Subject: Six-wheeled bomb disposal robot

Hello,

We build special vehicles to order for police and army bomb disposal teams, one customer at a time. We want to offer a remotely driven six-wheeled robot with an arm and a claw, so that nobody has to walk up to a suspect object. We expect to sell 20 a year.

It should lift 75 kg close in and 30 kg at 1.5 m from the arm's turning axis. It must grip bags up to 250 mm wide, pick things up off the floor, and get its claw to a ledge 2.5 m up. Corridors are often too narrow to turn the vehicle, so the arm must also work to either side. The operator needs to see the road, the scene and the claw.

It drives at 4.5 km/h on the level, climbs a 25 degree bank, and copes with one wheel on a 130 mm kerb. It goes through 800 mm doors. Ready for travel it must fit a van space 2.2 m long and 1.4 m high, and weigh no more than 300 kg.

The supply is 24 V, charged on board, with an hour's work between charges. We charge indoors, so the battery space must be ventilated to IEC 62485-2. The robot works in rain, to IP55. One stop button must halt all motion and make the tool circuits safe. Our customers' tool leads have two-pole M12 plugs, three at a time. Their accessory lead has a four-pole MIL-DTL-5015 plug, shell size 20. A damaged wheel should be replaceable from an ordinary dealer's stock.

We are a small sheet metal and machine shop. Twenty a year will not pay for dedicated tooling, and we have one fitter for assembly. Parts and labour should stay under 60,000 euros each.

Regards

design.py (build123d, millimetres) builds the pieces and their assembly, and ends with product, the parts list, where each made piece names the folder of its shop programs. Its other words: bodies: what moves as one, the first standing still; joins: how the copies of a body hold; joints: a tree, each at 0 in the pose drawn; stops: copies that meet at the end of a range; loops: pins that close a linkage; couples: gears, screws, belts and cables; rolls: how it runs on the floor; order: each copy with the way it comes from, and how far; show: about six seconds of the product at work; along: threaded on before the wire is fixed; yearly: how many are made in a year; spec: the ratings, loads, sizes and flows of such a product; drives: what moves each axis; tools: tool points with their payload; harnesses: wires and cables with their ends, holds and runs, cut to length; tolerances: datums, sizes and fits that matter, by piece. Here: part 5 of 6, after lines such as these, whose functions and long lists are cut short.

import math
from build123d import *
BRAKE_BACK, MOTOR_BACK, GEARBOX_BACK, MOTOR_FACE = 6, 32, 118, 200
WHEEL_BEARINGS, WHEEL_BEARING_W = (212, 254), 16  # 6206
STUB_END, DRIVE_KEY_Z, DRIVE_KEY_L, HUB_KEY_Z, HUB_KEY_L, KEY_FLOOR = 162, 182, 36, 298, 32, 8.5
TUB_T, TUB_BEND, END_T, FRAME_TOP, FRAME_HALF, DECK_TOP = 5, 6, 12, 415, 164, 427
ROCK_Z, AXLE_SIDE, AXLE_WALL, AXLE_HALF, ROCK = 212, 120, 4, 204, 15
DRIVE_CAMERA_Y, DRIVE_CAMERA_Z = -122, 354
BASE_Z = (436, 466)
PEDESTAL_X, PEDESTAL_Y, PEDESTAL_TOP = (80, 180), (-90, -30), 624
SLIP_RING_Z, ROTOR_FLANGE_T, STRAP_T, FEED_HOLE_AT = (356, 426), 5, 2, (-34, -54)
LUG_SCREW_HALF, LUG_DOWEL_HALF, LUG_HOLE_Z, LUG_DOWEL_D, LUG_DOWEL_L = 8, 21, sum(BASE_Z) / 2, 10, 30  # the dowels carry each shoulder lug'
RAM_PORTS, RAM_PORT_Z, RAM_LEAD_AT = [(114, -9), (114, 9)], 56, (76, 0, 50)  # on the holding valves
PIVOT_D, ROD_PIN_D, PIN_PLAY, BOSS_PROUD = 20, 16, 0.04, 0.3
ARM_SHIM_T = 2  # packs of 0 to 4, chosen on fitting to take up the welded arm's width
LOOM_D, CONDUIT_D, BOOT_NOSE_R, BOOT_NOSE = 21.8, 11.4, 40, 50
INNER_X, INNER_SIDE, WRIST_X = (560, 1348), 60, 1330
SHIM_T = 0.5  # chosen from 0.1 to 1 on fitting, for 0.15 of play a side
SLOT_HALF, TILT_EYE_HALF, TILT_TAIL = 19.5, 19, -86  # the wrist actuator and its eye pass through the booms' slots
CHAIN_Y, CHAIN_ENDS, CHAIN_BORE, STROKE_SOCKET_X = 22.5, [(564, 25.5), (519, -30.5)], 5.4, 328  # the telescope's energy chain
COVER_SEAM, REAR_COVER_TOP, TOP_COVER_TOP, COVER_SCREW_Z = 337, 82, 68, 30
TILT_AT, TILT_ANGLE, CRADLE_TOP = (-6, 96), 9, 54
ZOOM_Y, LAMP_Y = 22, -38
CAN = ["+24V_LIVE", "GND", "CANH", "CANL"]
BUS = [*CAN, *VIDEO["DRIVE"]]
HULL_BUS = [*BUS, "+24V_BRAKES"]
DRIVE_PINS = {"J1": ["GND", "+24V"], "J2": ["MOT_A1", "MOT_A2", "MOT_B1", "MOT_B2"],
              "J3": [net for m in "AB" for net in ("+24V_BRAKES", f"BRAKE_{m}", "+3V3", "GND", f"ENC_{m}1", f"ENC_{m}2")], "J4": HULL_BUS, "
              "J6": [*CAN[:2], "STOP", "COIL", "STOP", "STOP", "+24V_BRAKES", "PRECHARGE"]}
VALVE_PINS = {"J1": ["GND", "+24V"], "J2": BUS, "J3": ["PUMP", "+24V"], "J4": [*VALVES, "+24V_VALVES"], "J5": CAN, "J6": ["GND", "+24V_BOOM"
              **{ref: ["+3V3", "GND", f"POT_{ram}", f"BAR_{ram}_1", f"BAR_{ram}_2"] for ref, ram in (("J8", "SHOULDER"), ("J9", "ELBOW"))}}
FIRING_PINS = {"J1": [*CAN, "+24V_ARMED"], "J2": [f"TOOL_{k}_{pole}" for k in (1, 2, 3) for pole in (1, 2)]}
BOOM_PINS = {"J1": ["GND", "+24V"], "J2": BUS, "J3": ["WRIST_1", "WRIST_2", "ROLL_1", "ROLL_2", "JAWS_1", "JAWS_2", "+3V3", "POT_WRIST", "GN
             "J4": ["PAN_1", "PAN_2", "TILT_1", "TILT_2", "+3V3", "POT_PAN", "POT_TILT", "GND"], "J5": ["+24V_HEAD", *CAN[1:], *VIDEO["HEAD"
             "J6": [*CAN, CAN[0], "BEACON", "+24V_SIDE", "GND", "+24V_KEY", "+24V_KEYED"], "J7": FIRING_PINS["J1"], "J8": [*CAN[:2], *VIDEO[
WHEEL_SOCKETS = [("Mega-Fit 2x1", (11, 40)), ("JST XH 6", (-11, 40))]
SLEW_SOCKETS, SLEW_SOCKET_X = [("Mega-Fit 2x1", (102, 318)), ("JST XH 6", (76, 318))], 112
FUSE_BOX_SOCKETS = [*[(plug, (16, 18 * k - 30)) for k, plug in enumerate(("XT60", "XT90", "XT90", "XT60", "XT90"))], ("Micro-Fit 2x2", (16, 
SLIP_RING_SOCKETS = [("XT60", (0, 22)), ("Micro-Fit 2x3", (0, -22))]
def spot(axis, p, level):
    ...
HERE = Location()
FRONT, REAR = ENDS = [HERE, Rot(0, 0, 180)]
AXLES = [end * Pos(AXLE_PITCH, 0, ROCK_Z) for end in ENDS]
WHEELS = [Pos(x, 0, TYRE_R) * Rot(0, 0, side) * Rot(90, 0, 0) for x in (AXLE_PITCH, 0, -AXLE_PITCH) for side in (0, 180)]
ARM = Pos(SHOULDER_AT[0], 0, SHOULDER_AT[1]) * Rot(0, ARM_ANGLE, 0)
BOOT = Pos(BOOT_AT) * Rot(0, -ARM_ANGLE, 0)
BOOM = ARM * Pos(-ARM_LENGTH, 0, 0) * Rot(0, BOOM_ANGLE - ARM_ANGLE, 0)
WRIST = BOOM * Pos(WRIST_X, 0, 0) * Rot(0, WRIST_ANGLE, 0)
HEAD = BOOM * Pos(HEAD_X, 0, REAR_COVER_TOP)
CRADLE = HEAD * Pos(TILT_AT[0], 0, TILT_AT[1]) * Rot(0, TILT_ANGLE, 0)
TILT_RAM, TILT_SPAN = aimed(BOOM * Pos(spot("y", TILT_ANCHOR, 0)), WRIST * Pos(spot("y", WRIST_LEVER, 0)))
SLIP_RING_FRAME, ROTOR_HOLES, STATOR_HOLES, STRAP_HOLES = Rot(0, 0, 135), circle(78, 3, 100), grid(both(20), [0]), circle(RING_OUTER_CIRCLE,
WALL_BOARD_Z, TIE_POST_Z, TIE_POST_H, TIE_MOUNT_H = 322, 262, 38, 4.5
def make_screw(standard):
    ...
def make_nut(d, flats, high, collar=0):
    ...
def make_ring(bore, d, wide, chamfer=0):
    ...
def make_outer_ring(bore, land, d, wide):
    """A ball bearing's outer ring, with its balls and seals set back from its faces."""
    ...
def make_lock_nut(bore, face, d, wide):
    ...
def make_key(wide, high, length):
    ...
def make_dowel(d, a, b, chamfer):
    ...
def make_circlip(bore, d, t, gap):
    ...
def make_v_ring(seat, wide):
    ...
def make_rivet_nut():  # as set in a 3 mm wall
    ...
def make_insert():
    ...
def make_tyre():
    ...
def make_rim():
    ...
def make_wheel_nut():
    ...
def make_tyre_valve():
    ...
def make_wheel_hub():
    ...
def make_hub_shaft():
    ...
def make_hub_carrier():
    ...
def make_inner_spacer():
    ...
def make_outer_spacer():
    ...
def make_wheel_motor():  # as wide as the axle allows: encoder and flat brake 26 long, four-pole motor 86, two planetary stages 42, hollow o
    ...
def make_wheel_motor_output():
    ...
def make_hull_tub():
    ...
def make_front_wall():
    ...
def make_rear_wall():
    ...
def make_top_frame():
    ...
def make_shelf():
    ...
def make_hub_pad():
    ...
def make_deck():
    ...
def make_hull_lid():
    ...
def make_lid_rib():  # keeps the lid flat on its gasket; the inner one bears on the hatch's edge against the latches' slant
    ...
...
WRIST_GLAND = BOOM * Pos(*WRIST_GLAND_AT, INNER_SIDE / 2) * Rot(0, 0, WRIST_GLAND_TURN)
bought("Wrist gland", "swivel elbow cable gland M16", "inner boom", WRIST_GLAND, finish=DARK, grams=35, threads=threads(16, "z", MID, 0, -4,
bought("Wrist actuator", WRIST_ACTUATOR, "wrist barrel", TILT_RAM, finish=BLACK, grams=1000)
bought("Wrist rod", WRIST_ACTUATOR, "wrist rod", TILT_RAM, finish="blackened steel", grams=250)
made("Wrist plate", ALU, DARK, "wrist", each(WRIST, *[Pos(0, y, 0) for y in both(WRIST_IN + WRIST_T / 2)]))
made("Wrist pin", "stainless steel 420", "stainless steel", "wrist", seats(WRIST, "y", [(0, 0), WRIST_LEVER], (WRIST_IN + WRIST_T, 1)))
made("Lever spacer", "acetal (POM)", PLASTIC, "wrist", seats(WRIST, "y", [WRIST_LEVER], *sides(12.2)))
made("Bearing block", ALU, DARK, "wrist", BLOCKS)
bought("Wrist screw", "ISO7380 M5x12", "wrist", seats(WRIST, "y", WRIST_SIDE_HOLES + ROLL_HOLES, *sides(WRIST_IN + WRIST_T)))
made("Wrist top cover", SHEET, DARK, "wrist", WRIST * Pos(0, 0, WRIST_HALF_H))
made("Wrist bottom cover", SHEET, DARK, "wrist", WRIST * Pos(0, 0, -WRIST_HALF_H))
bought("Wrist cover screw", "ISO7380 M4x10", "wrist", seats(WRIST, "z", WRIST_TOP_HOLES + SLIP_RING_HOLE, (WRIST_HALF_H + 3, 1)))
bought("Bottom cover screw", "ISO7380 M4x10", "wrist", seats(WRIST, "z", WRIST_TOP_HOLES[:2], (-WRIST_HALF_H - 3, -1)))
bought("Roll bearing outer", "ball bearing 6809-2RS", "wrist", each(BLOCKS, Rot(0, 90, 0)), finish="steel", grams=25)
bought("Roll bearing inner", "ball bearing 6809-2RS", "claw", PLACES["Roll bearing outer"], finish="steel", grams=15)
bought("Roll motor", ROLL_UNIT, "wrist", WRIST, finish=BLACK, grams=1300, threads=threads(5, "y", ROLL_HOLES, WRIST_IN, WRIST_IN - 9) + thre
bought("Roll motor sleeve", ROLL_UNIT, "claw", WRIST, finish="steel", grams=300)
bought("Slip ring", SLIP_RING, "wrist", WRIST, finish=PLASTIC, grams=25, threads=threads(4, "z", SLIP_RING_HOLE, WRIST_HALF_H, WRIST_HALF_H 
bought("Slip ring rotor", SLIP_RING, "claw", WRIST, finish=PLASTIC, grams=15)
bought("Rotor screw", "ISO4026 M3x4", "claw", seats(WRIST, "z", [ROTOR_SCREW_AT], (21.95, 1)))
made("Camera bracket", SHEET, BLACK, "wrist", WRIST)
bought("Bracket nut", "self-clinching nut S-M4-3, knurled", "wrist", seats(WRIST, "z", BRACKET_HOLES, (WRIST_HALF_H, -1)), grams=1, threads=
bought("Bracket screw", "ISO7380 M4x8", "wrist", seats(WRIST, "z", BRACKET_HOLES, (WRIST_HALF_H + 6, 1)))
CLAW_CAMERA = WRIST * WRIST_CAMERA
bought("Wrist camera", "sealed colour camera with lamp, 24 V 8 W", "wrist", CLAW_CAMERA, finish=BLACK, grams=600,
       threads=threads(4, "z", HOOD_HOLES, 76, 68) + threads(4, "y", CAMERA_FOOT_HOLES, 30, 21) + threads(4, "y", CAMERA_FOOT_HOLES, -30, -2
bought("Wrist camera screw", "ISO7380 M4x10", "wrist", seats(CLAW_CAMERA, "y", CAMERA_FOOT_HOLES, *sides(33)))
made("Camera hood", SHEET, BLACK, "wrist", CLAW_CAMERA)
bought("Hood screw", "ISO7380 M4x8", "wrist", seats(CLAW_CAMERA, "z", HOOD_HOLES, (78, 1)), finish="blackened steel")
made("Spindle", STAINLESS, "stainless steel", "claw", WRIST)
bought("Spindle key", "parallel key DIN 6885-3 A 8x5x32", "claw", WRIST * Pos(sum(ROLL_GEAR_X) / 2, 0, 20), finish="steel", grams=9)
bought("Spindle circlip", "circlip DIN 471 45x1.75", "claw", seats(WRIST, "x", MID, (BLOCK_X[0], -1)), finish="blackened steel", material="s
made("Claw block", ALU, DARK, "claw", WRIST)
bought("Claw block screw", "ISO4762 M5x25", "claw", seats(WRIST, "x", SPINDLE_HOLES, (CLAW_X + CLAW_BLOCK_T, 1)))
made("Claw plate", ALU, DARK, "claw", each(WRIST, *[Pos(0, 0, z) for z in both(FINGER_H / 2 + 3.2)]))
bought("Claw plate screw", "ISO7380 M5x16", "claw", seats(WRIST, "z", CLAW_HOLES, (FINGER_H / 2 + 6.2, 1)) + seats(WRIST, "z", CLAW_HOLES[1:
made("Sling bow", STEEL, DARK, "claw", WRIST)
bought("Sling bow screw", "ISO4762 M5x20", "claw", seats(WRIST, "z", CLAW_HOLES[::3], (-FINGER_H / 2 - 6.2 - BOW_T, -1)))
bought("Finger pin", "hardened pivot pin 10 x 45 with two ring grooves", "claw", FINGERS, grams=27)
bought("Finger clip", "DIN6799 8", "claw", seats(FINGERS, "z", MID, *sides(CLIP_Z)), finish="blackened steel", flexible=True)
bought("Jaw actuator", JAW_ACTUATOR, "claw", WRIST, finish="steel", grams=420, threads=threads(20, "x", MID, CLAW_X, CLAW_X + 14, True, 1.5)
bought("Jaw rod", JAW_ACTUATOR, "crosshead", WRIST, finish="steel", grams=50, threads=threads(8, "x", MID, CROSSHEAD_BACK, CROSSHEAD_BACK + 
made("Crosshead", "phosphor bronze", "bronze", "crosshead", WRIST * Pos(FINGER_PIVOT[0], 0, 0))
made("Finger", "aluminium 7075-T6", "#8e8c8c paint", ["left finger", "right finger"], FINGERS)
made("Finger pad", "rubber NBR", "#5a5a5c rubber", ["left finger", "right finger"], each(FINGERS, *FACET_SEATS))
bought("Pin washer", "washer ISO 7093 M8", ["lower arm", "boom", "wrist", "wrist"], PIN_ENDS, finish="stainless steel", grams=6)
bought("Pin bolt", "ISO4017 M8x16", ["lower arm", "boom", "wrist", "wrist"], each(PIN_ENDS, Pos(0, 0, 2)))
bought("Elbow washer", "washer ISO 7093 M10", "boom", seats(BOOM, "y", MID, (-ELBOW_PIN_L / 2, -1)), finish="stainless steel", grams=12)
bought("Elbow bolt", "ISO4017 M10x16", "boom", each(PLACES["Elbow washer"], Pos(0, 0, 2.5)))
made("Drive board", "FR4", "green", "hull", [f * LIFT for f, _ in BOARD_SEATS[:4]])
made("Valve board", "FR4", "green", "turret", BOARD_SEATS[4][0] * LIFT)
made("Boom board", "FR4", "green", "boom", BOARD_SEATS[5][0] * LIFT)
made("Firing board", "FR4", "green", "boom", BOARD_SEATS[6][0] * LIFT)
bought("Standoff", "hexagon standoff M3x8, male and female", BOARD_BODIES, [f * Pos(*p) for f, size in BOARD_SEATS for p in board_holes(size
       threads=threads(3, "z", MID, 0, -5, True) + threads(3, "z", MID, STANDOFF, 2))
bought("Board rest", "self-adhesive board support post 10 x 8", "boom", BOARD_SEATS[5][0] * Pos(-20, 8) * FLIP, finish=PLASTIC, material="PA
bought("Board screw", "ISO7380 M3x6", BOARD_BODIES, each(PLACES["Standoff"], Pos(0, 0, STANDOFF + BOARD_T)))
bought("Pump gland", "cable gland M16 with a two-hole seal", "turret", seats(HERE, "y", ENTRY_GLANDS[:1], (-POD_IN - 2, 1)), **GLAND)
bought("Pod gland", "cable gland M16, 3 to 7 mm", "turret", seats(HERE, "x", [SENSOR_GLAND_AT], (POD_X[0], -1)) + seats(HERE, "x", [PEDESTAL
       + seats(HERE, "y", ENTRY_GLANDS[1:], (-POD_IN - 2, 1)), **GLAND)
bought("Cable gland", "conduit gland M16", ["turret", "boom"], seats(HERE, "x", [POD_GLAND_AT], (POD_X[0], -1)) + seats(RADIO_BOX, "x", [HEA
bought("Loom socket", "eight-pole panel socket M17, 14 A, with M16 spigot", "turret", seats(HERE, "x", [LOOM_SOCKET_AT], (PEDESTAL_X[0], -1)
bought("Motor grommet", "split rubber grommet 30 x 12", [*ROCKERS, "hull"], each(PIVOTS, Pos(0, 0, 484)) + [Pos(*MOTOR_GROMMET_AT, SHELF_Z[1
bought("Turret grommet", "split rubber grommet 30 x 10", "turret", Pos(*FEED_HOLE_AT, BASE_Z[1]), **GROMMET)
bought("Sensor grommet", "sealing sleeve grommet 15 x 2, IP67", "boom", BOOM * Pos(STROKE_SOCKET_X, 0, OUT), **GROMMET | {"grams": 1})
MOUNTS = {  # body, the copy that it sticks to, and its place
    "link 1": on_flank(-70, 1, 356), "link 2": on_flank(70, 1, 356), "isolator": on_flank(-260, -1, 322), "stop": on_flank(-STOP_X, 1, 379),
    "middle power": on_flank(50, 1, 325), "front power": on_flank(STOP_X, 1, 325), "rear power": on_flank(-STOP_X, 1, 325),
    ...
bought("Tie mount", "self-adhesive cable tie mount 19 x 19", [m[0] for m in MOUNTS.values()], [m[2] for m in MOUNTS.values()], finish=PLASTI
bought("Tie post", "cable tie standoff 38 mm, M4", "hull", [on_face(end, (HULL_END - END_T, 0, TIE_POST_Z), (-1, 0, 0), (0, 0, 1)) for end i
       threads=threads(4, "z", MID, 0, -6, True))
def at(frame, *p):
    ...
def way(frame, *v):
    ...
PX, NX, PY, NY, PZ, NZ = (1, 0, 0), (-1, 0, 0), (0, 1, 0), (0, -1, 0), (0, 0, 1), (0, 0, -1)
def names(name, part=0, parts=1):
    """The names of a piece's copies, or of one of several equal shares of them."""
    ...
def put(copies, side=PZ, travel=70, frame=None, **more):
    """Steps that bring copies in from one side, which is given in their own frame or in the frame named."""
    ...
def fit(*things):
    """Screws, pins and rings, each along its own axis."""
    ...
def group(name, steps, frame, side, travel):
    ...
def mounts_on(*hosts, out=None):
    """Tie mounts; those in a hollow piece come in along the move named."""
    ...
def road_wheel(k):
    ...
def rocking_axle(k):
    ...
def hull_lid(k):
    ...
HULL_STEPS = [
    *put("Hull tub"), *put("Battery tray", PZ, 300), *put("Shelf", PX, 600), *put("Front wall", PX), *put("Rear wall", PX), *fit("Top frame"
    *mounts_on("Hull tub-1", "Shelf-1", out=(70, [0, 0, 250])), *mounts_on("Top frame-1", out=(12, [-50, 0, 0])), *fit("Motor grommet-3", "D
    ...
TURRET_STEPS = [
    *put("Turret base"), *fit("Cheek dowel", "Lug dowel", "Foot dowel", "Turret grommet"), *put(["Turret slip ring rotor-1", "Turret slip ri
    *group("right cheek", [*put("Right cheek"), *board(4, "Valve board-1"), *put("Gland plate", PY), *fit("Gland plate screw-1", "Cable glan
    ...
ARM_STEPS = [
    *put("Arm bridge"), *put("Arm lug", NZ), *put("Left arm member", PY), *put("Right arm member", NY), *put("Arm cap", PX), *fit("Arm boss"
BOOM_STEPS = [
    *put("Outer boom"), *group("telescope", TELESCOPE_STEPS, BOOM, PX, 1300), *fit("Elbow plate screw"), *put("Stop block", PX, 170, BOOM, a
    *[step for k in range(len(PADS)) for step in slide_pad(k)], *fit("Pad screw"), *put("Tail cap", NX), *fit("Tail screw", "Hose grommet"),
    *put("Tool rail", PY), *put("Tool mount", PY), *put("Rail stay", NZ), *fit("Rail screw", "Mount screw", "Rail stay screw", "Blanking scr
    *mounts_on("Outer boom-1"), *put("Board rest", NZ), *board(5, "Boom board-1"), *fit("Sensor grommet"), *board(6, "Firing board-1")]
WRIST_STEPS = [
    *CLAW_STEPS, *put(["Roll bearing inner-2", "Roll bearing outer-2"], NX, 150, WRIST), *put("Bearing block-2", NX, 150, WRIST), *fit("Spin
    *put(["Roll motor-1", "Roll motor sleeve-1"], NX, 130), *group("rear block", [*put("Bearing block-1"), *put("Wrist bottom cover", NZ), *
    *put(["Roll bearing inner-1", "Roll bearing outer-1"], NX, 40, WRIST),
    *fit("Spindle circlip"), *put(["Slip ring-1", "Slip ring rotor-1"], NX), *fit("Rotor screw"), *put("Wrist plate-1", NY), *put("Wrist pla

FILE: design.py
REAR_COVER_STEPS = [
    *put("Rear cover"), *put("Head stay", NY), *fit("Head stay screw"), *put("Head stay nut", PZ, 16), *mounts_on("Rear cover-1"),
    *group("radio box", [*put("Radio box"), *put("Type plate", NX), *fit("Key switch"), *put("Key switch nut", PZ, 20), *put("Radio", NZ),
                         *fit("Radio screw", "Side socket", "Side socket screw", "Cable gland-2", ["Beacon base-1", "Beacon lens-1"], "Mast antenna")], BOOM, PZ, 30),
    *fit("Radio box screw"), *put(["Pan base-1", "Pan tilt body-1", "Tilt shaft-1"], PZ, 30, HEAD), *fit("Pan base screw"),
    *group("cradle", fit("Camera cradle", "Zoom camera", "Lamp", "Camera screw"), CRADLE, PZ, 110), *fit("Cradle screw")]
TOP_COVER_STEPS = [*put("Top cover"), *put("Cover nose", PX), *put("Cover bulkhead", NX), *fit("Socket panel", "Tool socket"), *put("Socket nut", PZ, 15), *put("Video sender", NZ), *fit("Whip antenna")]
WRIST_COVER_STEPS = fit("Wrist top cover", "Bracket nut", "Camera bracket", "Bracket screw")
ORDER = [
    *HULL_STEPS, *group("turret", TURRET_STEPS, HERE, PZ, 80), *fit("Deck screw"),
    *group("lower arm", ARM_STEPS, ARM, NX, 500), *put("Shoulder lug-1", NY), *put("Shoulder lug-2", PY), *put(names("Arm shim", 0, 3), PX, 160, HERE),
    *fit("Lug screw", "Shoulder pin", "Pin set screw", "Arm rod pin", "Pin washer-1", "Pin bolt-1"),
    *group("guard", [*put("Cylinder guard"), *put("Hose clamp", PY), *fit("Hose clamp screw"), *put("Hose clamp nut", PZ, 16)], ARM, NZ, 100),
    *fit("Guard screw"), *put("Loom boot", NY), *fit("Boot screw"), *put("Boot nut", PZ, 16),
    *group("boom", BOOM_STEPS, BOOM, PZ, 120), *put(names("Arm shim", 1, 3), PZ, 70, BOOM), *fit(names("Arm shim", 2, 3)),
    *put("Elbow pin", PZ, 160), *put("Boom rod pin", PZ, 100), *fit("Elbow washer", "Elbow bolt", "Pin washer-2", "Pin bolt-2"),
    *group("wrist", WRIST_STEPS, BOOM, PX, 160), *put("Lever spacer", (-1, 0, -0.45), 120, BOOM), *put("Wrist pin", PZ, 110), *fit(names("Pin washer", 1, 2), names("Pin bolt", 1, 2)),
    *group("wrist cover", WRIST_COVER_STEPS, WRIST, PZ, 40), *put("Wrist cover screw", PZ, 14),
    *fit("Wrist camera", "Wrist camera screw"), *put("Camera hood", PZ, 90), *fit("Hood screw"),
    *group("top cover", TOP_COVER_STEPS, BOOM, PZ, 50), *group("rear cover", REAR_COVER_STEPS, BOOM, PZ, 70), *put("Top cover screw", PZ, 10), *put("Rear cover screw", PZ, 10),
    *rocking_axle(0)[1], *rocking_axle(1)[1], *put("Lid gasket", PZ, 10), *hull_lid(0), *hull_lid(1), *fit("Latch", "Latch screw"),
    *[step for k in range(6) for step in road_wheel(k)]]


# ---------------------------------------------------------------- wiring and hoses

HARNESSES = []
COLOURS = {"+24V": "red", "GND": "black", "+3V3": "pink", "BRAKE": "violet", "ENC": "white", "COIL": "brown", "CAN": "yellow", "VID": "green"}


def end(on, by, frame, p, out, row=None, **more):
    return {"on": on, "by": by, "at": at(frame, *p), "out": way(frame, *out), **({"row": way(frame, *row)} if row else {}), **more}


def header(board_copy, ref, **more):
    return {"board": board_copy, "ref": ref, "keyed": "labelled, and cut to reach its own socket", **more}


def tie(mount, d, after=None):
    place = MOUNTS[mount][2]
    return {mount: {"tie": names("Tie mount")[list(MOUNTS).index(mount)], "at": at(place, 0, 0, TIE_MOUNT_H + d / 2), "along": way(place, *PX), **({"after": after} if after else {})}}


def grip(copy, p=(0, 0, 0), along=PZ, **more):
    name, _, number = copy.rpartition("-")
    return {"by": copy, **fork(PLACES[name][int(number) - 1], p, along), **more}


def fork(frame, p, along):
    return {"at": at(frame, *p), "along": way(frame, *along)}


def via(frame, *points):
    return [at(frame, *p) for p in points]


def wires(nets, a, b, size, amps, first=(1, 1)):
    """One wire a net, on pins that count up from the first at each end."""
    colour = lambda net: next((c for start, c in COLOURS.items() if net.startswith(start)), "orange" if net.endswith(("1", "OUT")) else "blue")
    return [[net, f"{a}.{first[0] + k}", f"{b}.{first[1] + k}", f"{size} {colour(net)}", amps] for k, net in enumerate(nets)]


def cable(kind, d, nets, a, b, amps, first=(1, 1)):
    colours = ("white", "brown", "green", "yellow", "grey")  # DIN 47100
    return [{"kind": kind, "d": d, "from": a, "to": b, "cores": [[net, str(first[0] + k), str(first[1] + k), colours[k], amps] for k, net in enumerate(nets)]}]


def bus(a, b, amps, first=(1, 1), nets=BUS):
    """The live rail, then CAN and video, each in a screened twisted pair whose drain is crimped with the ground wire."""
    return wires(nets[:2], a, b, "AWG22 PTFE", amps, first) + [
        pair for k in range(2, len(nets), 2) for pair in cable("2x0.14 screened twisted pair robot cable", 2.4, nets[k:k + 2], a, b, 0.05, [n + k for n in first])]


def covered(cover, *run, **more):
    return {"via": list(run), "cover": cover, **more}


def harness(name, after, ends, holds, runs, lines):
    HARNESSES.append({"name": name, "after": after, "ends": ends, "holds": holds, "runs": runs,
                      "wires": [w for w in lines if isinstance(w, list)], "cables": [c for c in lines if isinstance(c, dict)]})


def stud(k, out, lift=0):
    owners = ["Battery-1", "Battery-1", "Battery-2", "Main fuse-1", *["Isolator-1"] * 2, *["Contactor-1"] * 2, *["Fuse box-1"] * 3, "Main fuse-1"]
    return {"on": owners[k], "by": "ring M6", "at": at(STUDS[k], 0, 0, lift), "out": out, "row": way(STUDS[k], *PZ)}


def outlet(k):
    plug, p = FUSE_BOX_SOCKETS[k]
    return end("Fuse box-1", plug, FUSE_BOX, (*p, 20), PZ, PX, keyed="labelled, and cut to reach its own outlet")


def motor_wires(motor, amps):
    k = "AB".index(motor)
    nets = DRIVE_PINS["J3"][6 * k:6 * k + 6]
    return (wires(DRIVE_PINS["J2"][2 * k:2 * k + 2], "bridges", f"power {motor}", "AWG14 silicone", amps, (2 * k + 1, 1)),
            wires(nets[:2], "inputs", f"signals {motor}", "AWG24 PTFE", 0.45, (6 * k + 1, 1)), wires(nets[2:], "inputs", f"signals {motor}", "AWG26 PTFE", 0.03, (6 * k + 3, 3)))

def axle_harness(name, after, board_copy, first_wheel, ends, holds, runs, more=()):
    ends = {"bridges": header(board_copy, "J2"), "inputs": header(board_copy, "J3"), **ends}
    for motor, k in zip("AB", (first_wheel, first_wheel ^ 1)):
        for what, (plug, p) in zip(("power", "signals"), WHEEL_SOCKETS):
            ends[f"{what} {motor}"] = end(f"Wheel motor-{k + 1}", plug, WHEELS[k], (*p, MOTOR_BACK), NZ, PX, keyed="labelled left and right")
    harness(name, after, ends, holds, runs, [w for motor in "AB" for some in motor_wires(motor, 20) for w in some] + list(more))


# Hull
IN_HULL, ON_BATTERIES, LEAD_D, FEED_D = "Switchgear screw-1", "Main fuse-1", 10.1, 12.4
for name, net, colour, a, b, holds, run in (
        ("Battery plus", "BATTERY", "red", stud(3, NX), stud(5, PZ), {}, [185, [-335, -110, 392]]),
        ("Isolator lead", "ISOLATED", "red", stud(4, NY), stud(6, NY), tie("isolator", LEAD_D), [140, [-345, -165, 320], "isolator", 190, [-140, -160, 318]]),
        ("Live link", "ISOLATED", "red", stud(6, PX, 0.75), stud(10, PX), {}, [150, [-52, -56, 310]]),
        ("Contactor lead", "+24V", "red", stud(7, NX), stud(9, NX), {}, [230, [-160, -40, 314], [-168, 70, 296]]),
        ("Series link", "+12V", "blue", stud(2, PY), stud(1, PY), tie("link 1", LEAD_D) | tie("link 2", LEAD_D), [175, [-170, 148, 358], "link 1", 140, "link 2", 175, [170, 148, 358]]),
        ("Battery minus", "GND", "black", stud(0, NX), stud(8, NY), tie("minus", LEAD_D), [225, [130, -78, 335], [60, -48, 290], "minus", 140, [-100, -48, 287]])):
    harness(name, ON_BATTERIES, {"a": a, "b": b}, holds, [["a", *run, "b"]], [[net, "a.1", "b.1", f"AWG2 silicone {colour}", 20 if name == "Live link" else 125]])

for name, k, board_copy, holds, run in (
        ("Middle power", 1, "Drive board-3", {}, [225, [-84, 15, 328], [-8, -108, 330]]),
        ("Front power", 2, "Drive board-1", tie("middle power", FEED_D) | tie("front power", FEED_D), [245, [-78, 66, 332], [-40, 165, 330], "middle power", 185, "front power", 265, [330, 125, 335], [326, 30, 354]]),
        ("Slewing power", 3, "Drive board-4", {}, [155, [-78, 80, 332], [-10, 120, 336]]),
        ("Rear power", 4, "Drive board-2", tie("rear power", FEED_D), [200, [-110, 115, 335], "rear power", 265, [-330, 125, 325], [-326, 30, 354]])):
    harness(name, IN_HULL, {"box": outlet(k), "board": header(board_copy, "J1")}, holds, [["box", *run, "board"]],
            wires(DRIVE_PINS["J1"], "box", "board", *(("AWG12 silicone", 8) if k == 3 else ("AWG8 silicone", 40))))

for name, a, b, run in (
        ("Front bus", ("Drive board-3", "J5"), ("Drive board-1", "J4"), [215, [90, -140, 335], "front bus", 210, [335, -120, 340], [332, -65, 340]]),
        ("Rear bus", ("Drive board-3", "J4"), ("Drive board-2", "J5"), [230, [-80, -140, 342], "rear bus", 210, [-332, -125, 350], [-332, -65, 340]]),
        ("Slewing bus", ("Drive board-4", "J5"), ("Drive board-2", "J4"), [225, [-80, 140, 330], "slewing bus", 215, [-335, 130, 345], [-335, 65, 335]])):
    harness(name, IN_HULL, {"a": header(*a), "b": header(*b)}, tie(name.lower(), 5), [covered("ties", "a", *run, "b")],
            bus("a", "b", 0.5) + wires(HULL_BUS[6:], "a", "b", "AWG20 PTFE", 2.7, (7, 7)))

harness("Safety", IN_HULL,
        {"board": header("Drive board-4", "J6"), "box": outlet(5), "coil": end("Contactor-1", "lead", CONTACTOR, (0, 21, 34), PY),
         "button": end("Stop button-1", "screw", STOP_BUTTON, (0, 0, -30), NZ)},
        {"y": fork(HERE, (-122, 100, 328), PX)} | tie("stop", 3),
        [["board", 95, "y"], ["box", 45, "y"], ["y", 195, [-145, 70, 326], [-115, -30, 318], "coil"], ["y", 150, [-165, 135, 360], "stop", 150, [-320, 125, 370], "button"]],
        wires(BUS[:2], "box", "board", "AWG20 PTFE", 2.5) + wires(["STOP_FEED"], "box", "button", "AWG20 PTFE", 3, (3, 1)) + wires(["STOP"], "button", "board", "AWG20 PTFE", 3, (2, 3))
        + wires(DRIVE_PINS["J6"][3:5], "board", "coil", "AWG22 PTFE", 0.25, (4, 1)) + wires(DRIVE_PINS["J6"][5:7], "board", "coil", "AWG20 PTFE", 2.7, (6, 3))  # coil, auxiliary contact
        + wires(DRIVE_PINS["J6"][7:], "board", "box", "AWG20 PTFE", 0.1, (8, 4)))
harness("Charging", ON_BATTERIES, {"box": outlet(6), "fuse": stud(11, PY), "socket": end("Charging socket-1", "solder", CHARGER, (0, 0, -16), NZ, PX)}, tie("charging", 7.5) | tie("charging plus", 4.5),
        [["box", 170, [-140, 90, 338], [-165, 140, 315], "charging", 165, [-320, 160, 325], "socket"], ["fuse", 95, "charging plus", 230, [-165, 90, 360], [-175, 140, 325], "charging"]],
        wires(["GND"], "box", "socket", "AWG12 silicone", 15) + wires(["+24V_CHARGE"], "fuse", "socket", "AWG12 silicone", 15, (1, 2)))

for k, (name, first_wheel) in enumerate((("Front axle", 0), ("Rear axle", 5))):
    post, axle = PLACES["Tie post"][k], AXLES[k]
    camera = {} if k else {"bus": header("Drive board-1", "J5"), "camera": end("Drive camera-1", "M8 6", STALK, (0, 0, STALK_H), NZ)}
    axle_harness(name, IN_HULL, f"Drive board-{k + 1}", first_wheel, camera,
                 {"grommet": grip(f"Motor grommet-{k + 1}", (0, 0, -3)), "post": {"tie": f"Tie post-{k + 1}", **fork(post, (0, 0, TIE_POST_H + 5.5), PX)}},
                 [*[[plug, length, at(axle, -32, 0, 22), "grommet"] for plug, length in (("power A", 98), ("signals A", 82), ("power B", 74), ("signals B", 104))],
                  ["grommet", 185, at(ENDS[k], 365, 0, ROCK_Z), "post", 75, at(ENDS[k], 326, 0, 305), "bridges"], ["post", 52, "inputs"]]
                 + [["post", 115, [330, 40, 310], "bus"], covered("ties", "camera", 200, *via(axle, (-4, DRIVE_CAMERA_Y, 62), (-22, -100, 51), (-28, -35, 47), (-36, -12, 18)), "grommet")] * (not k),
                 bus("bus", "camera", 0.25) * (not k))
axle_harness("Middle axle", IN_HULL, "Drive board-3", 2, {}, {"y": fork(HERE, (44, 0, 226), (1, 0, 0.5)), "grommet": grip("Motor grommet-3", (0, 0, -3))},
             [["power A", 54, "y"], ["signals A", 80, "y"], ["power B", 72, "y"], ["signals B", 62, "y"], ["y", 50, "grommet", 165, [45, -30, 326], [14, -85, 334], "bridges"],
              ["grommet", 120, [48, -30, 312], [32, -66, 318], "inputs"]])
for (name, ref, a, b, length), (plug, p), some in zip((("Slewing motor", "J2", "bridges", "power A", 105), ("Slewing encoder", "J3", "inputs", "signals A", 140)), SLEW_SOCKETS, motor_wires("A", 7.5)[::2]):
    harness(name, IN_HULL, {a: header("Drive board-4", ref), b: end("Slewing motor-1", plug, HERE, (SLEW_SOCKET_X, *p), NX, PY)}, {}, [[a, length, [30, p[0], 328], b]], some)

# Turret; the slip ring's two plugs are reached on their slack, with the deck lifted
IN_POD = "Foot screw-1"
RING_PLUGS = [end("Turret slip ring-1", plug, SLIP_RING_FRAME, (*p, SLIP_RING_Z[0]), NZ, PX) for plug, p in SLIP_RING_SOCKETS]
harness("Turret feed", IN_HULL, {"box": outlet(0), "ring": RING_PLUGS[0]}, {}, [["box", 220, [-76, 14, 326], [-45, 20, 298], [0, 22, 290], [12, -8, 295], [-14, -16, 315], "ring"]],
        wires(VALVE_PINS["J1"], "box", "ring", "AWG12 silicone", 28))
harness("Turret bus", IN_HULL, {"board": header("Drive board-4", "J4"), "ring": RING_PLUGS[1]}, {}, [covered("ties", "board", 220, [56, 95, 335], [50, 50, 300], [20, 24, 305], "ring")], bus("board", "ring", 2))
harness("Rotor leads", IN_POD,
        {"ring": end("Turret slip ring rotor-1", "lead", Rot(0, 0, 237), (15, 0, SLIP_RING_Z[1] + 10), PX), "power": header("Valve board-1", "J1"), "bus": header("Valve board-1", "J2")},
        {"grommet": grip("Turret grommet-1", (0, 0, -3))}, [["ring", 66, "grommet", 80, [-22, -38, 500], "power"], ["grommet", 70, "bus"]],
        wires(VALVE_PINS["J1"], "ring", "power", "AWG12 silicone", 28) + bus("ring", "bus", 2, (3, 1)))
harness("Pump", IN_POD, {"board": header("Valve board-1", "J3", fitted_in_place=True), "pump": end("Power pack-1", "lead", HERE, spot("y", ENTRY_GLANDS[0], 29), NY)},
        {"gland": grip("Pump gland-1", (0, 0, 5))}, [["board", 76, "gland", 55, "pump"]], wires(VALVE_PINS["J3"], "board", "pump", "AWG14 silicone", 19))
harness("Valves", "Valve screw-1", {"board": header("Valve board-1", "J4", fitted_in_place=True), "block": end("Valve block-1", "lead", HERE, (VALVE_X[0], 36, 582), NX)},
        {"gland": grip("Pod gland-3", (0, 0, 5))}, [["board", 80, "gland"], covered("shrink", "gland", 175, [45, 5, 505], [10, 18, 515], [0, 36, 550], "block")],
        wires(VALVE_PINS["J4"], "board", "block", "AWG22 PTFE", 0.5))
harness("Computer", IN_POD, {"board": header("Valve board-1", "J5", fitted_in_place=True), "computer": end("Computer-1", "mould", HERE, (-34, -60, PEDESTAL_TOP + 30), NX)}, {"gland": grip("Cable gland-1", (0, 0, 5))},
        [["board", 60, "gland"], covered("conduit 8", "gland", 215, [-125, -52, 595], "computer")], bus("board", "computer", 0.65, nets=CAN))
harness("Pedestal", IN_POD, {"power": header("Valve board-1", "J6"), "bus": header("Valve board-1", "J7"), "socket": end("Loom socket-1", "lead", PLACES["Loom socket"][0], (0, 0, -6), NZ)},
        {"y": fork(HERE, (76, -46, 538), PX)}, [["socket", 115, [118, -56, 564], "y", 50, "power"], ["y", 50, "bus"]],
        wires(VALVE_PINS["J6"], "power", "socket", "AWG16 silicone", 8) + bus("bus", "socket", 1.4, (1, 3)))
for k, (name, ref, run) in enumerate((("Shoulder", "J8", [80, "gland", 255, [-150, -52, 520], [-225, -56, 482], [-236, -18, 458]]),
                                      ("Elbow", "J9", [180, [82, -50, 528], "gland", 240, [215, -45, 570], [195, -20, 632]]))):
    harness(f"{name} sensor", IN_POD, {"board": header("Valve board-1", ref, fitted_in_place=True), "sensors": end(f"{name} cylinder-1", "lead", BARRELS[k], RAM_LEAD_AT, PZ)},
            {"gland": grip(f"Pod gland-{k + 1}", (0, 0, 5))}, [["board", *run, "sensors"]], cable("5x0.14 PUR robot cable", 4.2, VALVE_PINS[ref], "board", "sensors", 0.02))

# Arm
ON_BOOM, ON_WRIST = "Pin bolt-2", "Pin bolt-3"
harness("Arm loom", ON_BOOM,
        {"plug": end("Loom socket-1", "M17 8", PLACES["Loom socket"][0], (0, 0, 14), PZ), "power": header("Boom board-1", "J1", fitted_in_place=True), "bus": header("Boom board-1", "J2", fitted_in_place=True)},
        {"boot": {"by": "Loom boot-1", **fork(ARM * BOOT * Pos(0, 0, -BOOT_NOSE_R) * Rot(0, BOOT_NOSE - 5, 0), (0, 0, BOOT_NOSE_R), PX)},
         "cuff": {"by": "Loom boot-1", **fork(ARM * BOOT, (-38, 0, 0), PX)},
         "elbow": {"by": "Loom elbow-1", **fork(LOOM_ELBOW * LOOM_CUFF, (-7, 0, 0), PX)}, "y": fork(BOOM, (-45, *LOOM_AT), PX)},
        [covered("sleeve", "plug", 480, [-70, -80, 580], [-150, -92, 500], [-235, -92, 515], [-268, -90, 590], "boot"), ["boot", 72, at(ARM * BOOT), "cuff"],
         covered("conduit 16", "cuff", 575, [-490, -105, 645], [-630, -150, 690], [-735, -150, 810], "elbow"), ["elbow", 76, at(LOOM_ELBOW, -10, 0, 0), "y", 72, "power"], ["y", 100, at(BOOM, 25, -12, 72), "bus"]],
        wires(["GND", "+24V_BOOM>+24V"], "plug", "power", "AWG16 silicone", 8) + bus("plug", "bus", 1.4, (3, 1)))
harness("Telescope", "Wrist gland-1",  # tied through the tail, the floor's hole and the slot, before the cylinder and the wrist actuator fill them
        {"board": header("Boom board-1", "J3", fitted_in_place=True, after="Boom board-1"), "actuator": end("Wrist actuator-1", "lead", TILT_RAM, (TILT_TAIL, -6, -6), NX, after="Inner boom pin-2"),
         "ring": end("Slip ring-1", "solder", WRIST, (68, 0, 0), NX, after=ON_WRIST), "roll": end("Roll motor-1", "screw", WRIST * ROLL_MOTOR, (-84, 0, 26), PZ, after=ON_WRIST),
         "camera": end("Wrist camera-1", "solder", CLAW_CAMERA, (-17, -52, 24), CAMERA_PLUG_WAY, pitch=1.5, after="Wrist camera-1")},
        {name: hold for mounts, step in ((("boom 1", "boom 2", "boom 3", "boom 4"), "Boom board-1"), (("inner 1", "inner 2", "inner 3"), None), (("wrist",), ON_WRIST))
         for mount in mounts for name, hold in tie(mount, CONDUIT_D if mount == "wrist" else 5.5, step).items()}
        | {"gland": grip("Wrist gland-1", (30, 0, 19), PX), "y": fork(WRIST, (44, -16, 26), PZ),
           "anchor": grip("Chain anchor-1", spot("y", CHAIN_ENDS[0], CHAIN_Y), NX, after="Chain anchor-1"), "shoe": grip("Chain shoe-1", spot("y", CHAIN_ENDS[1], CHAIN_Y), NX)},
        [covered("braid", "board", 102, "boom 1", 148, "boom 2", 148, "boom 3", 112, at(BOOM, 675, 0, 54), "boom 4", 87, "anchor"),
         covered("braid", "anchor", 469, *via(BOOM, (351, CHAIN_Y, 25.5), (323, CHAIN_Y, -2.5), (351, CHAIN_Y, -30.5)), "shoe", chain=True),  # the chain glides on the boom's floor
         covered("braid", "shoe", 105, at(BOOM, 570, 21, -13.5), "inner 1", 333, at(BOOM, 800, 20, -18), "inner 2", 81, at(BOOM, 990, 21, 21), "inner 3", 248, *via(WRIST_GLAND, (-14, -6, -24), (0, 0, -4), (5, 0, 14)), "gland"),
         ["inner 2", 85, at(BOOM, 922, 4, 12), "actuator"], covered("conduit 8", "gland", 270, *via(BOOM, (1275, -62, 0), (1320, -75, -32), (1360, -66, 5)), "wrist"),
         covered("conduit 8", "wrist", 77, "camera"), covered("sleeve", "wrist", 120, at(WRIST, 28, -38, 88), "y"),
         ["y", 45, "ring"], covered("sleeve", "y", 125, at(WRIST, 70, -10, -45), "roll")],
        wires(BOOM_PINS["J3"][:2], "board", "actuator", "AWG22 PTFE", 2.9) + wires(BOOM_PINS["J3"][2:4], "board", "roll", "AWG22 PTFE", 2.9, (3, 1))
        + wires(BOOM_PINS["J3"][4:6], "board", "ring", "AWG22 PTFE", 1.3, (5, 1)) + wires(BOOM_PINS["J3"][6:9], "board", "actuator", "AWG26 PTFE", 0.01, (7, 3)) + bus("board", "camera", 0.35, (10, 1), BOOM_PINS["J3"][9:]))
harness("Telescope sensor", "Boom board-1", {"board": header("Boom board-1", "J9", fitted_in_place=True), "sensor": end("Telescope cylinder-1", "JST XH 3", BOOM, (STROKE_SOCKET_X, 0, 32), PZ, PX)},
        {"grommet": grip("Sensor grommet-1", (0, 0, 10), after="Sensor grommet-1")}, [["board", 155, *via(BOOM, (225, -26, 72), (310, -6, 68)), "grommet", 16, "sensor"]], wires(BOOM_PINS["J9"], "board", "sensor", "AWG26 PTFE", 0.01))
harness("Firing feed", "Firing board-1", {"a": header("Boom board-1", "J7"), "b": header("Firing board-1", "J1")}, tie("boom 5", 4) | tie("boom 6", 4) | tie("boom 7", 4),
        [covered("ties", "a", 205, *via(BOOM, (215, 26, 72), (320, 16, 50)), "boom 5", 141, "boom 6", 131, "boom 7", 90, "b")],
        bus("a", "b", 0.1, nets=CAN) + wires(FIRING_PINS["J1"][4:], "a", "b", "AWG22 PTFE", 0.1, (5, 5)))
harness("Jaws", "Spindle circlip-1", {"ring": end("Slip ring rotor-1", "lead", WRIST, (102, 0, 0), PX), "actuator": end("Jaw actuator-1", "solder", WRIST, (128, 0, 0), NX)}, {},
        [["ring", 72, *via(WRIST, (108, 8, 3), (112, 0, 10), (116, -10, 0), (121, 0, -8)), "actuator"]], wires(BOOM_PINS["J3"][4:6], "ring", "actuator", "AWG24 silicone", 1.3))

# Boom covers; their harnesses are plugged as the covers go on
ROOF = TOP_COVER_TOP - 4
harness("Tool sockets", "Hood screw-1",
        {"board": header("Firing board-1", "J2"), **{f"socket {k + 1}": end(f"Tool socket-{k + 1}", "solder", place, (0, 0, -9.5), NZ, PX) for k, place in enumerate(SOCKETS)}},
        {f"tape {k + 1}": {"by": "tape", "on": "Top cover-1", **fork(BOOM, (x, 6, ROOF), PX)} for k, x in enumerate((1000, 1055))},
        [covered("twisted", *run) for run in (("board", 125, at(BOOM, 950, 22, 50), "tape 1", 57, "tape 2", 85, "socket 3"), ("tape 1", 85, "socket 1"), ("tape 1", 85, "socket 2"))],
        [w for k in range(3) for w in wires(FIRING_PINS["J2"][2 * k:2 * k + 2], "board", f"socket {k + 1}", "AWG22 PTFE", 1, (2 * k + 1, 1))])
harness("Video sender", "Whip antenna-1", {"board": header("Boom board-1", "J8", after="@top cover"), "sender": end("Video sender-1", "lead", WHIP, (-45, 0, -8), NX)},
        {"tape": {"by": "tape", "on": "Top cover-1", **fork(BOOM, (352, 10, ROOF), PX)}}, [["board", 178, at(BOOM, 212, 16, 74), "tape", 53, "sender"]], bus("board", "sender", 0.2, nets=BOOM_PINS["J8"]))
harness("Radio box", "@top cover",
        {"board": header("Boom board-1", "J6"), "radio": end("Radio-1", "lead", RADIO_BOX, (-14, 12, 18), PX),
         "beacon": end("Beacon base-1", "screw", BEACON, (0, 0, -8), NZ), "socket": end("Side socket-1", "solder", SIDE_SOCKET, (0, 0, -10), NZ, PX),
         "key": end("Key switch-1", "solder", KEY_SWITCH, (0, 0, -20), NZ, PX)},
        {"y": fork(RADIO_BOX, (34, 10, -4), (1, 0, -1))}, [["board", 80, at(BOOM, 84, 12, 72), "y", 60, "radio"], ["y", 50, "beacon"], ["y", 60, "socket"], ["y", 50, "key"]],
        [w for unit, a, b in (("radio", 0, 4), ("beacon", 4, 6), ("socket", 6, 8), ("key", 8, 10)) for w in wires(BOOM_PINS["J6"][a:b], "board", unit, "AWG22 PTFE", 0.2, (a + 1, 1))]
        + wires(["RS485_1", "RS485_2"], "radio", "socket", "AWG22 PTFE", 0.05, (5, 3)))
harness("Pan and tilt", "@top cover", {"board": header("Boom board-1", "J4"), "unit": end("Pan base-1", "lead", HEAD, (0, -4, 0), NZ)}, {},
        [["board", 105, *via(BOOM, (205, -20, 70), (240, -12, 66)), "unit"]], wires(BOOM_PINS["J4"], "board", "unit", "AWG24 PTFE", 0.25))
harness("Head camera", "@top cover",
        {"board": header("Boom board-1", "J5", fitted_in_place=True), "camera": end("Zoom camera-1", "mould", CRADLE, (-80, ZOOM_Y, CRADLE_TOP + 36), NX)}, {"gland": grip("Cable gland-2", (0, 0, 5))} | tie("head", CONDUIT_D),
        [["board", 115, *via(BOOM, (70, -15, 72), (42, -15, 82)), "gland"],
         covered("conduit 8", "gland", 105, at(HEAD, -130, -34, 18), "head", 520, *via(HEAD, (-105, -60, -58), (-62, -70, -72), (-15, -74, -30), (-35, -72, 35),
                                                (-95, -62, 80), (-122, -30, 130), (-108, 8, 190)), "camera")], bus("board", "camera", 0.5, nets=BOOM_PINS["J5"]))
harness("Lamp", "Camera screw-1", {"camera": end("Zoom camera-1", "mould", CRADLE, (-58, ZOOM_Y - 19, CRADLE_TOP + 30), NX), "lamp": end("Lamp-1", "lead", CRADLE, (-70, LAMP_Y, CRADLE_TOP + 28), NX)}, {},
        [covered("sleeve", "camera", 75, at(CRADLE, -88, -18, CRADLE_TOP + 28), "lamp")], wires(["LAMP", "GND"], "camera", "lamp", "AWG22 PTFE", 0.25))


def hose(name, after, port, ram, run, holds=None):
    harness(name, after, {"valve": port, "ram": ram}, holds or {}, [["valve", *run, "ram"]], [{"kind": "black hydraulic micro hose DN3, 400 bar", "d": HOSE_D, "from": "valve", "to": "ram"}])


for k, side in enumerate(("piston side", "rod side")):
    rear = lambda n: end("Valve block-1", "fitting", HERE, (VALVE_X[0] - 16, *REAR_PORTS[n]), NX)
    hose(f"Shoulder hose, {side}", "Valve screw-1", rear(k), end("Shoulder cylinder-1", "fitting", BARRELS[0], (*RAM_PORTS[k], RAM_PORT_Z), PZ),
         [490 - 25 * k, [-120, 40 + 12 * k, 592], [-260, 42 + 10 * k, 550], [-305, 24 + 14 * k, 490], [-275, -4 + 18 * k, 465]])  # the longer hose passes its twin to the far port
    hose(f"Elbow hose, {side}", "Valve screw-1", end("Valve block-1", "fitting", HERE, (VALVE_X[1] + 16, *FRONT_PORTS[k]), PX),
         end("Elbow cylinder-1", "fitting", BARRELS[1], (*RAM_PORTS[1 - k], RAM_PORT_Z), PZ), [280, [232, 40 + 16 * k, 632], [190, 10 + 18 * k, 684]])
    hose(f"Telescope hose, {side}", ON_BOOM, rear(k + 2), end("Telescope cylinder-1", "fitting", BOOM, (TAIL_PORT_X, *TAIL_PORTS[k]), NX),
         [500 + 10 * k, [-85, 82 + 8 * k, 586], [-170, 96 + 8 * k, 510], [-240, 92 + 8 * k, 525], "clamp", 496 - 4 * k, [-480, 70 + 12 * k, 735], [-640, 40 + 14 * k, 805], [-680, 4 + 18 * k, 850]],
         {"clamp": grip("Hose clamp-1", (0, 8 + 12 * k, 0), PX)})


def copies(name, shape):
    return [place * shape for place in PLACES[name]]


def screws(name):
    return copies(name, make_screw(PIECES[name]["bought"]))


if __name__ == "__main__":
    assembly = Compound(children=[
        *copies("Hull tub", make_hull_tub()),  # Hull tub
        *copies("Front wall", make_front_wall()),  # Front wall
        *copies("Rear wall", make_rear_wall()),  # Rear wall
        *copies("Shelf", make_shelf()),  # Shelf
        *copies("Top frame", make_top_frame()),  # Top frame
        *copies("Hub pad", make_hub_pad()),  # Hub pad
        *copies("Battery tray", make_battery_tray()),  # Battery tray
        *copies("Battery", make_battery()),  # Battery
        *copies("Battery stop", make_battery_stop()),  # Battery stop
        *copies("Stop washer", make_ring(10.5, 20, 2)),  # Stop washer
        *screws("Stop bolt"),  # Stop bolt
        *copies("Battery strap", make_battery_strap()),  # Battery strap
        *copies("Battery pad", make_battery_pad()),  # Battery pad
        *screws("Strap screw"),  # Strap screw
        *copies("Lid gasket", make_lid_gasket()),  # Lid gasket
        *copies("Hull lid", make_hull_lid()),  # Hull lid
        *copies("Lid rib", make_lid_rib()),  # Lid rib
        *copies("Lid hook", make_lid_hook()),  # Lid hook
        *copies("Latch keeper", make_latch_keeper()),  # Latch keeper
        *copies("Latch", make_latch()),  # Latch
        *screws("Latch screw"),  # Latch screw
        *copies("Isolator", make_isolator()),  # Isolator
        *screws("Isolator screw"),  # Isolator screw
        *copies("Stop button", make_stop_button()),  # Stop button
        *copies("Stop button nut", make_lock_nut(22, 28, 31, 7)),  # Stop button nut
        *copies("Charging socket", make_charging_socket()),  # Charging socket
        *copies("Hull vent", make_hull_vent()),  # Hull vent
        *copies("Contactor", make_contactor()),  # Contactor
        *copies("Fuse box", make_fuse_box()),  # Fuse box
        *screws("Switchgear screw"),  # Switchgear screw
        *copies("Main fuse", make_main_fuse()),  # Main fuse
        *copies("Terminal nut", make_nut(6, 10, 5.2)),  # Terminal nut
        *copies("Trunnion housing", make_trunnion_housing()),  # Trunnion housing
        *screws("Housing screw"),  # Housing screw
        *copies("Trunnion bush", make_trunnion_bush()),  # Trunnion bush
        *copies("Rock buffer", make_rock_buffer()),  # Rock buffer
        *copies("Axle tube", make_axle_tube()),  # Axle tube
        *copies("Axle flange", make_axle_flange()),  # Axle flange
        *copies("Axle face plate", make_axle_face_plate()),  # Axle face plate
        *screws("Face plate screw"),  # Face plate screw
        *copies("Trunnion plate", make_trunnion_plate()),  # Trunnion plate
        *copies("Trunnion", make_trunnion()),  # Trunnion
        *copies("Rock pin", make_rock_pin()),  # Rock pin
        *copies("Trunnion seal", make_v_ring(72, 11)),  # Trunnion seal
        *copies("Thrust washer", make_thrust_washer()),  # Thrust washer
        *copies("Trunnion nut", make_lock_nut(45, 56, 65, 12)),  # Trunnion nut
        *copies("Axle gasket", make_axle_gasket()),  # Axle gasket
        *copies("Gasket stop", make_ring(4.3, 12, 1)),  # Gasket stop
        *copies("Front axle lid", make_front_axle_lid()),  # Front axle lid
        *copies("Rear axle lid", make_rear_axle_lid()),  # Rear axle lid
        *screws("Axle lid screw"),  # Axle lid screw
        *copies("Camera stalk", make_camera_stalk()),  # Camera stalk
        *copies("Drive camera", make_drive_camera()),  # Drive camera
        *screws("Stalk screw"),  # Stalk screw
        *copies("Hub carrier", make_hub_carrier()),  # Hub carrier
        *screws("Carrier screw"),  # Carrier screw
        *copies("Wheel motor", make_wheel_motor()),  # Wheel motor
        *copies("Wheel motor output", make_wheel_motor_output()),  # Wheel motor output
        *screws("Motor screw"),  # Motor screw
        *copies("Wheel bearing outer", make_outer_ring(40.1, 53, 62, WHEEL_BEARING_W)),  # Wheel bearing outer
        *copies("Wheel bearing inner", make_ring(30, 40, WHEEL_BEARING_W, 0.6)),  # Wheel bearing inner
        *copies("Outer spacer", make_outer_spacer()),  # Outer spacer
        *copies("Inner spacer", make_inner_spacer()),  # Inner spacer
        *copies("Hub seal", make_ring(39.4, 52.25, 7, 0.5)),  # Hub seal
        *copies("Hub shaft", make_hub_shaft()),  # Hub shaft
        *copies("Shaft nut", make_lock_nut(30, 38, 45, 9)),  # Shaft nut
        *copies("Drive key", make_key(8, 7, DRIVE_KEY_L)),  # Drive key
        *copies("Hub key", make_key(8, 7, HUB_KEY_L)),  # Hub key
        *copies("Wheel hub", make_wheel_hub()),  # Wheel hub
        *copies("Hub washer", make_ring(17, 40, 6)),  # Hub washer
        *copies("Hub nut", make_nut(16, 24, 14.8, 4.8)),  # Hub nut
        *screws("Wheel stud"),  # Wheel stud
        *copies("Rim", make_rim()),  # Rim
        *copies("Tyre", make_tyre()),  # Tyre
        *copies("Tyre valve", make_tyre_valve()),  # Tyre valve
        *copies("Wheel nut", make_wheel_nut()),  # Wheel nut
        *copies("Deck", make_deck()),  # Deck
        *screws("Deck screw"),  # Deck screw
        *copies("Deck dowel", make_dowel(6, 0, 20, 0.6)),  # Deck dowel
        *copies("Slewing outer ring", make_slewing_outer_ring()),  # Slewing outer ring
        *copies("Slewing inner ring", make_slewing_inner_ring()),  # Slewing inner ring
        *screws("Ring screw"),  # Ring screw
        *copies("Slewing gear", make_slewing_gear()),  # Slewing gear
        *screws("Gear screw"),  # Gear screw
        *copies("Slewing motor", make_slewing_motor()),  # Slewing motor
        *copies("Slewing motor shaft", make_slewing_motor_shaft()),  # Slewing motor shaft
        *screws("Slewing motor screw"),  # Slewing motor screw
        *copies("Slewing motor dowel", make_dowel(6, 0, 16, 0.6)),  # Slewing motor dowel
        *copies("Slewing pinion", make_slewing_pinion()),  # Slewing pinion
        *screws("Pinion screw"),  # Pinion screw
        *copies("Turret hub", make_turret_hub()),  # Turret hub
        *copies("Turret seal", make_v_ring(220, BASE_Z[0] - DECK_TOP)),  # Turret seal
        *copies("Turret slip ring", make_turret_slip_ring()),  # Turret slip ring
        *copies("Turret slip ring rotor", make_turret_slip_ring_rotor()),  # Turret slip ring rotor
        *screws("Rotor flange screw"),  # Rotor flange screw
        *copies("Slip ring strap", make_slip_ring_strap()),  # Slip ring strap
        *screws("Slip ring strap screw"),  # Slip ring strap screw
        *screws("Stator screw"),  # Stator screw
        *copies("Turret base", make_turret_base()),  # Turret base
        *copies("Cheek dowel", make_dowel(5, 0, 16, 0.5)),  # Cheek dowel
        *copies("Lug dowel", make_dowel(LUG_DOWEL_D, 0, LUG_DOWEL_L, 1)),  # Lug dowel
        *copies("Foot dowel", make_dowel(10, 0, 20, 1)),  # Foot dowel
        *copies("Right cheek", make_right_cheek()),  # Right cheek
        *copies("Left cheek", make_left_cheek()),  # Left cheek
        *copies("Gland plate", make_gland_plate()),  # Gland plate
        *screws("Gland plate screw"),  # Gland plate screw
        *copies("Pedestal", make_pedestal()),  # Pedestal
        *copies("Pedestal foot", make_pedestal_foot()),  # Pedestal foot
        *copies("Pedestal cap", make_pedestal_cap()),  # Pedestal cap
        *copies("Entry plate", make_entry_plate()),  # Entry plate
        *copies("Cover ledge", make_cover_ledge()),  # Cover ledge
        *copies("Pedestal plate", make_pedestal_plate()),  # Pedestal plate
        *copies("Computer", make_computer()),  # Computer
        *screws("Computer screw"),  # Computer screw
        *copies("Power pack", make_power_pack()),  # Power pack
        *copies("Valve block", make_valve_block()),  # Valve block
        *screws("Valve screw"),  # Valve screw
        *screws("Base screw"),  # Base screw
        *screws("Foot screw"),  # Foot screw
        *copies("Pump cover", make_pump_cover()),  # Pump cover
        *copies("Board cover", make_board_cover()),  # Board cover
        *screws("Pump cover screw"),  # Pump cover screw
        *screws("Board cover screw"),  # Board cover screw
        *copies("Shoulder lug", make_shoulder_lug()),  # Shoulder lug
        *screws("Lug screw"),  # Lug screw
        *copies("Shoulder pin", make_shoulder_pin()),  # Shoulder pin
        *screws("Pin set screw"),  # Pin set screw
        *copies("Cylinder foot", make_cylinder_foot()),  # Cylinder foot
        *copies("Shoulder cylinder", make_shoulder_cylinder()),  # Shoulder cylinder
        *copies("Shoulder rod", make_shoulder_rod()),  # Shoulder rod
        *copies("Elbow cylinder", make_elbow_cylinder()),  # Elbow cylinder
        *copies("Elbow rod", make_elbow_rod()),  # Elbow rod
        *copies("Foot pin", make_foot_pin()),  # Foot pin
        *copies("Foot circlip", make_circlip(14.7, 20, 1, 2)),  # Foot circlip
        *copies("Left arm member", make_left_arm_member()),  # Left arm member
        *copies("Right arm member", make_right_arm_member()),  # Right arm member
        *copies("Arm cap", make_arm_cap()),  # Arm cap
        *copies("Arm boss", make_arm_boss()),  # Arm boss
        *copies("Arm bush", make_flanged_bush(PIVOT_D, 23, 30, 21.5)),  # Arm bush
        *copies("Arm web", make_arm_web()),  # Arm web
        *copies("Arm bridge", make_arm_bridge()),  # Arm bridge
        *copies("Arm lug", make_arm_lug()),  # Arm lug
        *copies("Arm rod pin", make_arm_rod_pin()),  # Arm rod pin
        *copies("Cylinder guard", make_cylinder_guard()),  # Cylinder guard
        *copies("Guard nut", make_rivet_nut()),  # Guard nut
        *screws("Guard screw"),  # Guard screw
        *copies("Loom boot", make_loom_boot()),  # Loom boot
        *copies("Boot nut", make_nut(4, 7, 3.2, 1.8)),  # Boot nut
        *screws("Boot screw"),  # Boot screw
        *copies("Hose clamp", make_hose_clamp()),  # Hose clamp
        *screws("Hose clamp screw"),  # Hose clamp screw
        *copies("Hose clamp nut", make_nut(4, 7, 3.2, 1.8)),  # Hose clamp nut
        *copies("Outer boom", make_outer_boom()),  # Outer boom
        *copies("Elbow plate", make_elbow_plate()),  # Elbow plate
        *screws("Elbow plate screw"),  # Elbow plate screw
        *copies("Elbow pin", make_elbow_pin()),  # Elbow pin
        *copies("Arm shim", make_ring(PIVOT_D + 0.1, 28, ARM_SHIM_T)),  # Arm shim
        *copies("Boom rod pin", make_boom_rod_pin()),  # Boom rod pin
        *copies("Tail cap", make_tail_cap()),  # Tail cap
        *screws("Tail screw"),  # Tail screw
        *copies("Loom elbow", make_loom_elbow()),  # Loom elbow
        *copies("Hose grommet", make_hose_grommet()),  # Hose grommet
        *copies("Pad shim", make_pad_shim()),  # Pad shim
        *copies("Slide pad", make_slide_pad()),  # Slide pad
        *copies("Pad insert", make_insert()),  # Pad insert
        *screws("Pad screw"),  # Pad screw
        *copies("Stop block", make_stop_block()),  # Stop block
        *copies("Stop block washer", make_stop_block_washer()),  # Stop block washer
        *screws("Stop block bolt"),  # Stop block bolt
        *copies("Eye bracket", make_eye_bracket()),  # Eye bracket
        *screws("Eye screw"),  # Eye screw
        *copies("Tool rail", make_tool_rail()),  # Tool rail
        *screws("Rail screw"),  # Rail screw
        *copies("Rail stay", make_rail_stay()),  # Rail stay
        *screws("Rail stay screw"),  # Rail stay screw
        *screws("Blanking screw"),  # Blanking screw
        *copies("Chain anchor", make_chain_anchor()),  # Chain anchor
        *screws("Chain anchor screw"),  # Chain anchor screw
        *copies("Energy chain", make_energy_chain()),  # Energy chain
        *screws("Chain screw"),  # Chain screw
        *copies("Tool mount", make_tool_mount()),  # Tool mount
        *screws("Mount screw"),  # Mount screw
        *copies("Rear cover", make_rear_cover()),  # Rear cover
        *copies("Cover bulkhead", make_cover_bulkhead()),  # Cover bulkhead
        *copies("Head stay", make_head_stay()),  # Head stay
        *screws("Head stay screw"),  # Head stay screw
        *copies("Head stay nut", make_nut(6, 10, 5.2, 1.8)),  # Head stay nut
        *screws("Rear cover screw"),  # Rear cover screw
        *copies("Top cover", make_top_cover()),  # Top cover
        *copies("Cover nose", make_cover_nose()),  # Cover nose
        *screws("Top cover screw"),  # Top cover screw
        *copies("Socket panel", make_socket_panel()),  # Socket panel
        *copies("Tool socket", make_tool_socket()),  # Tool socket
        *copies("Socket nut", make_nut(12, 18, 6)),  # Socket nut
        *copies("Video sender", make_video_sender()),  # Video sender
        *copies("Whip antenna", make_whip_antenna()),  # Whip antenna
        *copies("Radio box", make_radio_box()),  # Radio box
        *screws("Radio box screw"),  # Radio box screw
        *copies("Radio", make_radio()),  # Radio
        *screws("Radio screw"),  # Radio screw
        *copies("Mast antenna", make_mast_antenna()),  # Mast antenna
        *copies("Beacon base", make_beacon_base()),  # Beacon base
        *copies("Beacon lens", make_beacon_lens()),  # Beacon lens
        *copies("Side socket", make_side_socket()),  # Side socket
        *screws("Side socket screw"),  # Side socket screw
        *copies("Key switch", make_key_switch()),  # Key switch
        *copies("Key switch nut", make_nut(12, 18, 6)),  # Key switch nut
        *copies("Type plate", make_type_plate()),  # Type plate
        *copies("Pan base", make_pan_base()),  # Pan base
        *copies("Pan tilt body", make_pan_tilt_body()),  # Pan tilt body

        *copies("Tilt shaft", make_tilt_shaft()),  # Tilt shaft
        *screws("Pan base screw"),  # Pan base screw
        *copies("Camera cradle", make_camera_cradle()),  # Camera cradle
        *screws("Cradle screw"),  # Cradle screw
        *copies("Zoom camera", make_zoom_camera()),  # Zoom camera
        *copies("Lamp", make_lamp()),  # Lamp
        *screws("Camera screw"),  # Camera screw
        *copies("Inner boom", make_inner_boom()),  # Inner boom
        *copies("Yoke plate", make_yoke_plate()),  # Yoke plate
        *copies("Boxing plate", make_boxing_plate()),  # Boxing plate
        *copies("Tail saddle", make_tail_saddle()),  # Tail saddle
        *screws("Saddle screw"),  # Saddle screw
        *copies("Chain shoe", make_chain_shoe()),  # Chain shoe
        *copies("Chain shoe insert", make_insert()),  # Chain shoe insert
        *screws("Chain shoe screw"),  # Chain shoe screw
        *copies("Button shim", make_ring(20.1, 26, SHIM_T)),  # Button shim
        *copies("Slide button", make_slide_button()),  # Slide button
        *copies("Telescope cylinder", make_telescope_cylinder()),  # Telescope cylinder
        *copies("Telescope rod", make_telescope_rod()),  # Telescope rod
        *copies("Telescope base pin", make_dowel(12, 0, 70, 1.2)),  # Telescope base pin
        *copies("Inner boom pin", make_ring(7.5, 12.04, INNER_SIDE, 1)),  # Inner boom pin
        *copies("Rod spacer", make_rod_spacer()),  # Rod spacer
        *copies("Anchor spacer", make_anchor_spacer()),  # Anchor spacer
        *copies("Wrist bush", make_flanged_bush(ROD_PIN_D, 18, 24, 12)),  # Wrist bush
        *copies("Wrist gland", make_wrist_gland()),  # Wrist gland
        *copies("Wrist actuator", make_wrist_actuator()),  # Wrist actuator
        *copies("Wrist rod", make_wrist_rod()),  # Wrist rod
        *copies("Wrist plate", make_wrist_plate()),  # Wrist plate
        *copies("Wrist pin", make_wrist_pin()),  # Wrist pin
        *copies("Lever spacer", make_lever_spacer()),  # Lever spacer
        *copies("Bearing block", make_bearing_block()),  # Bearing block
        *screws("Wrist screw"),  # Wrist screw
        *copies("Wrist top cover", make_wrist_top_cover()),  # Wrist top cover
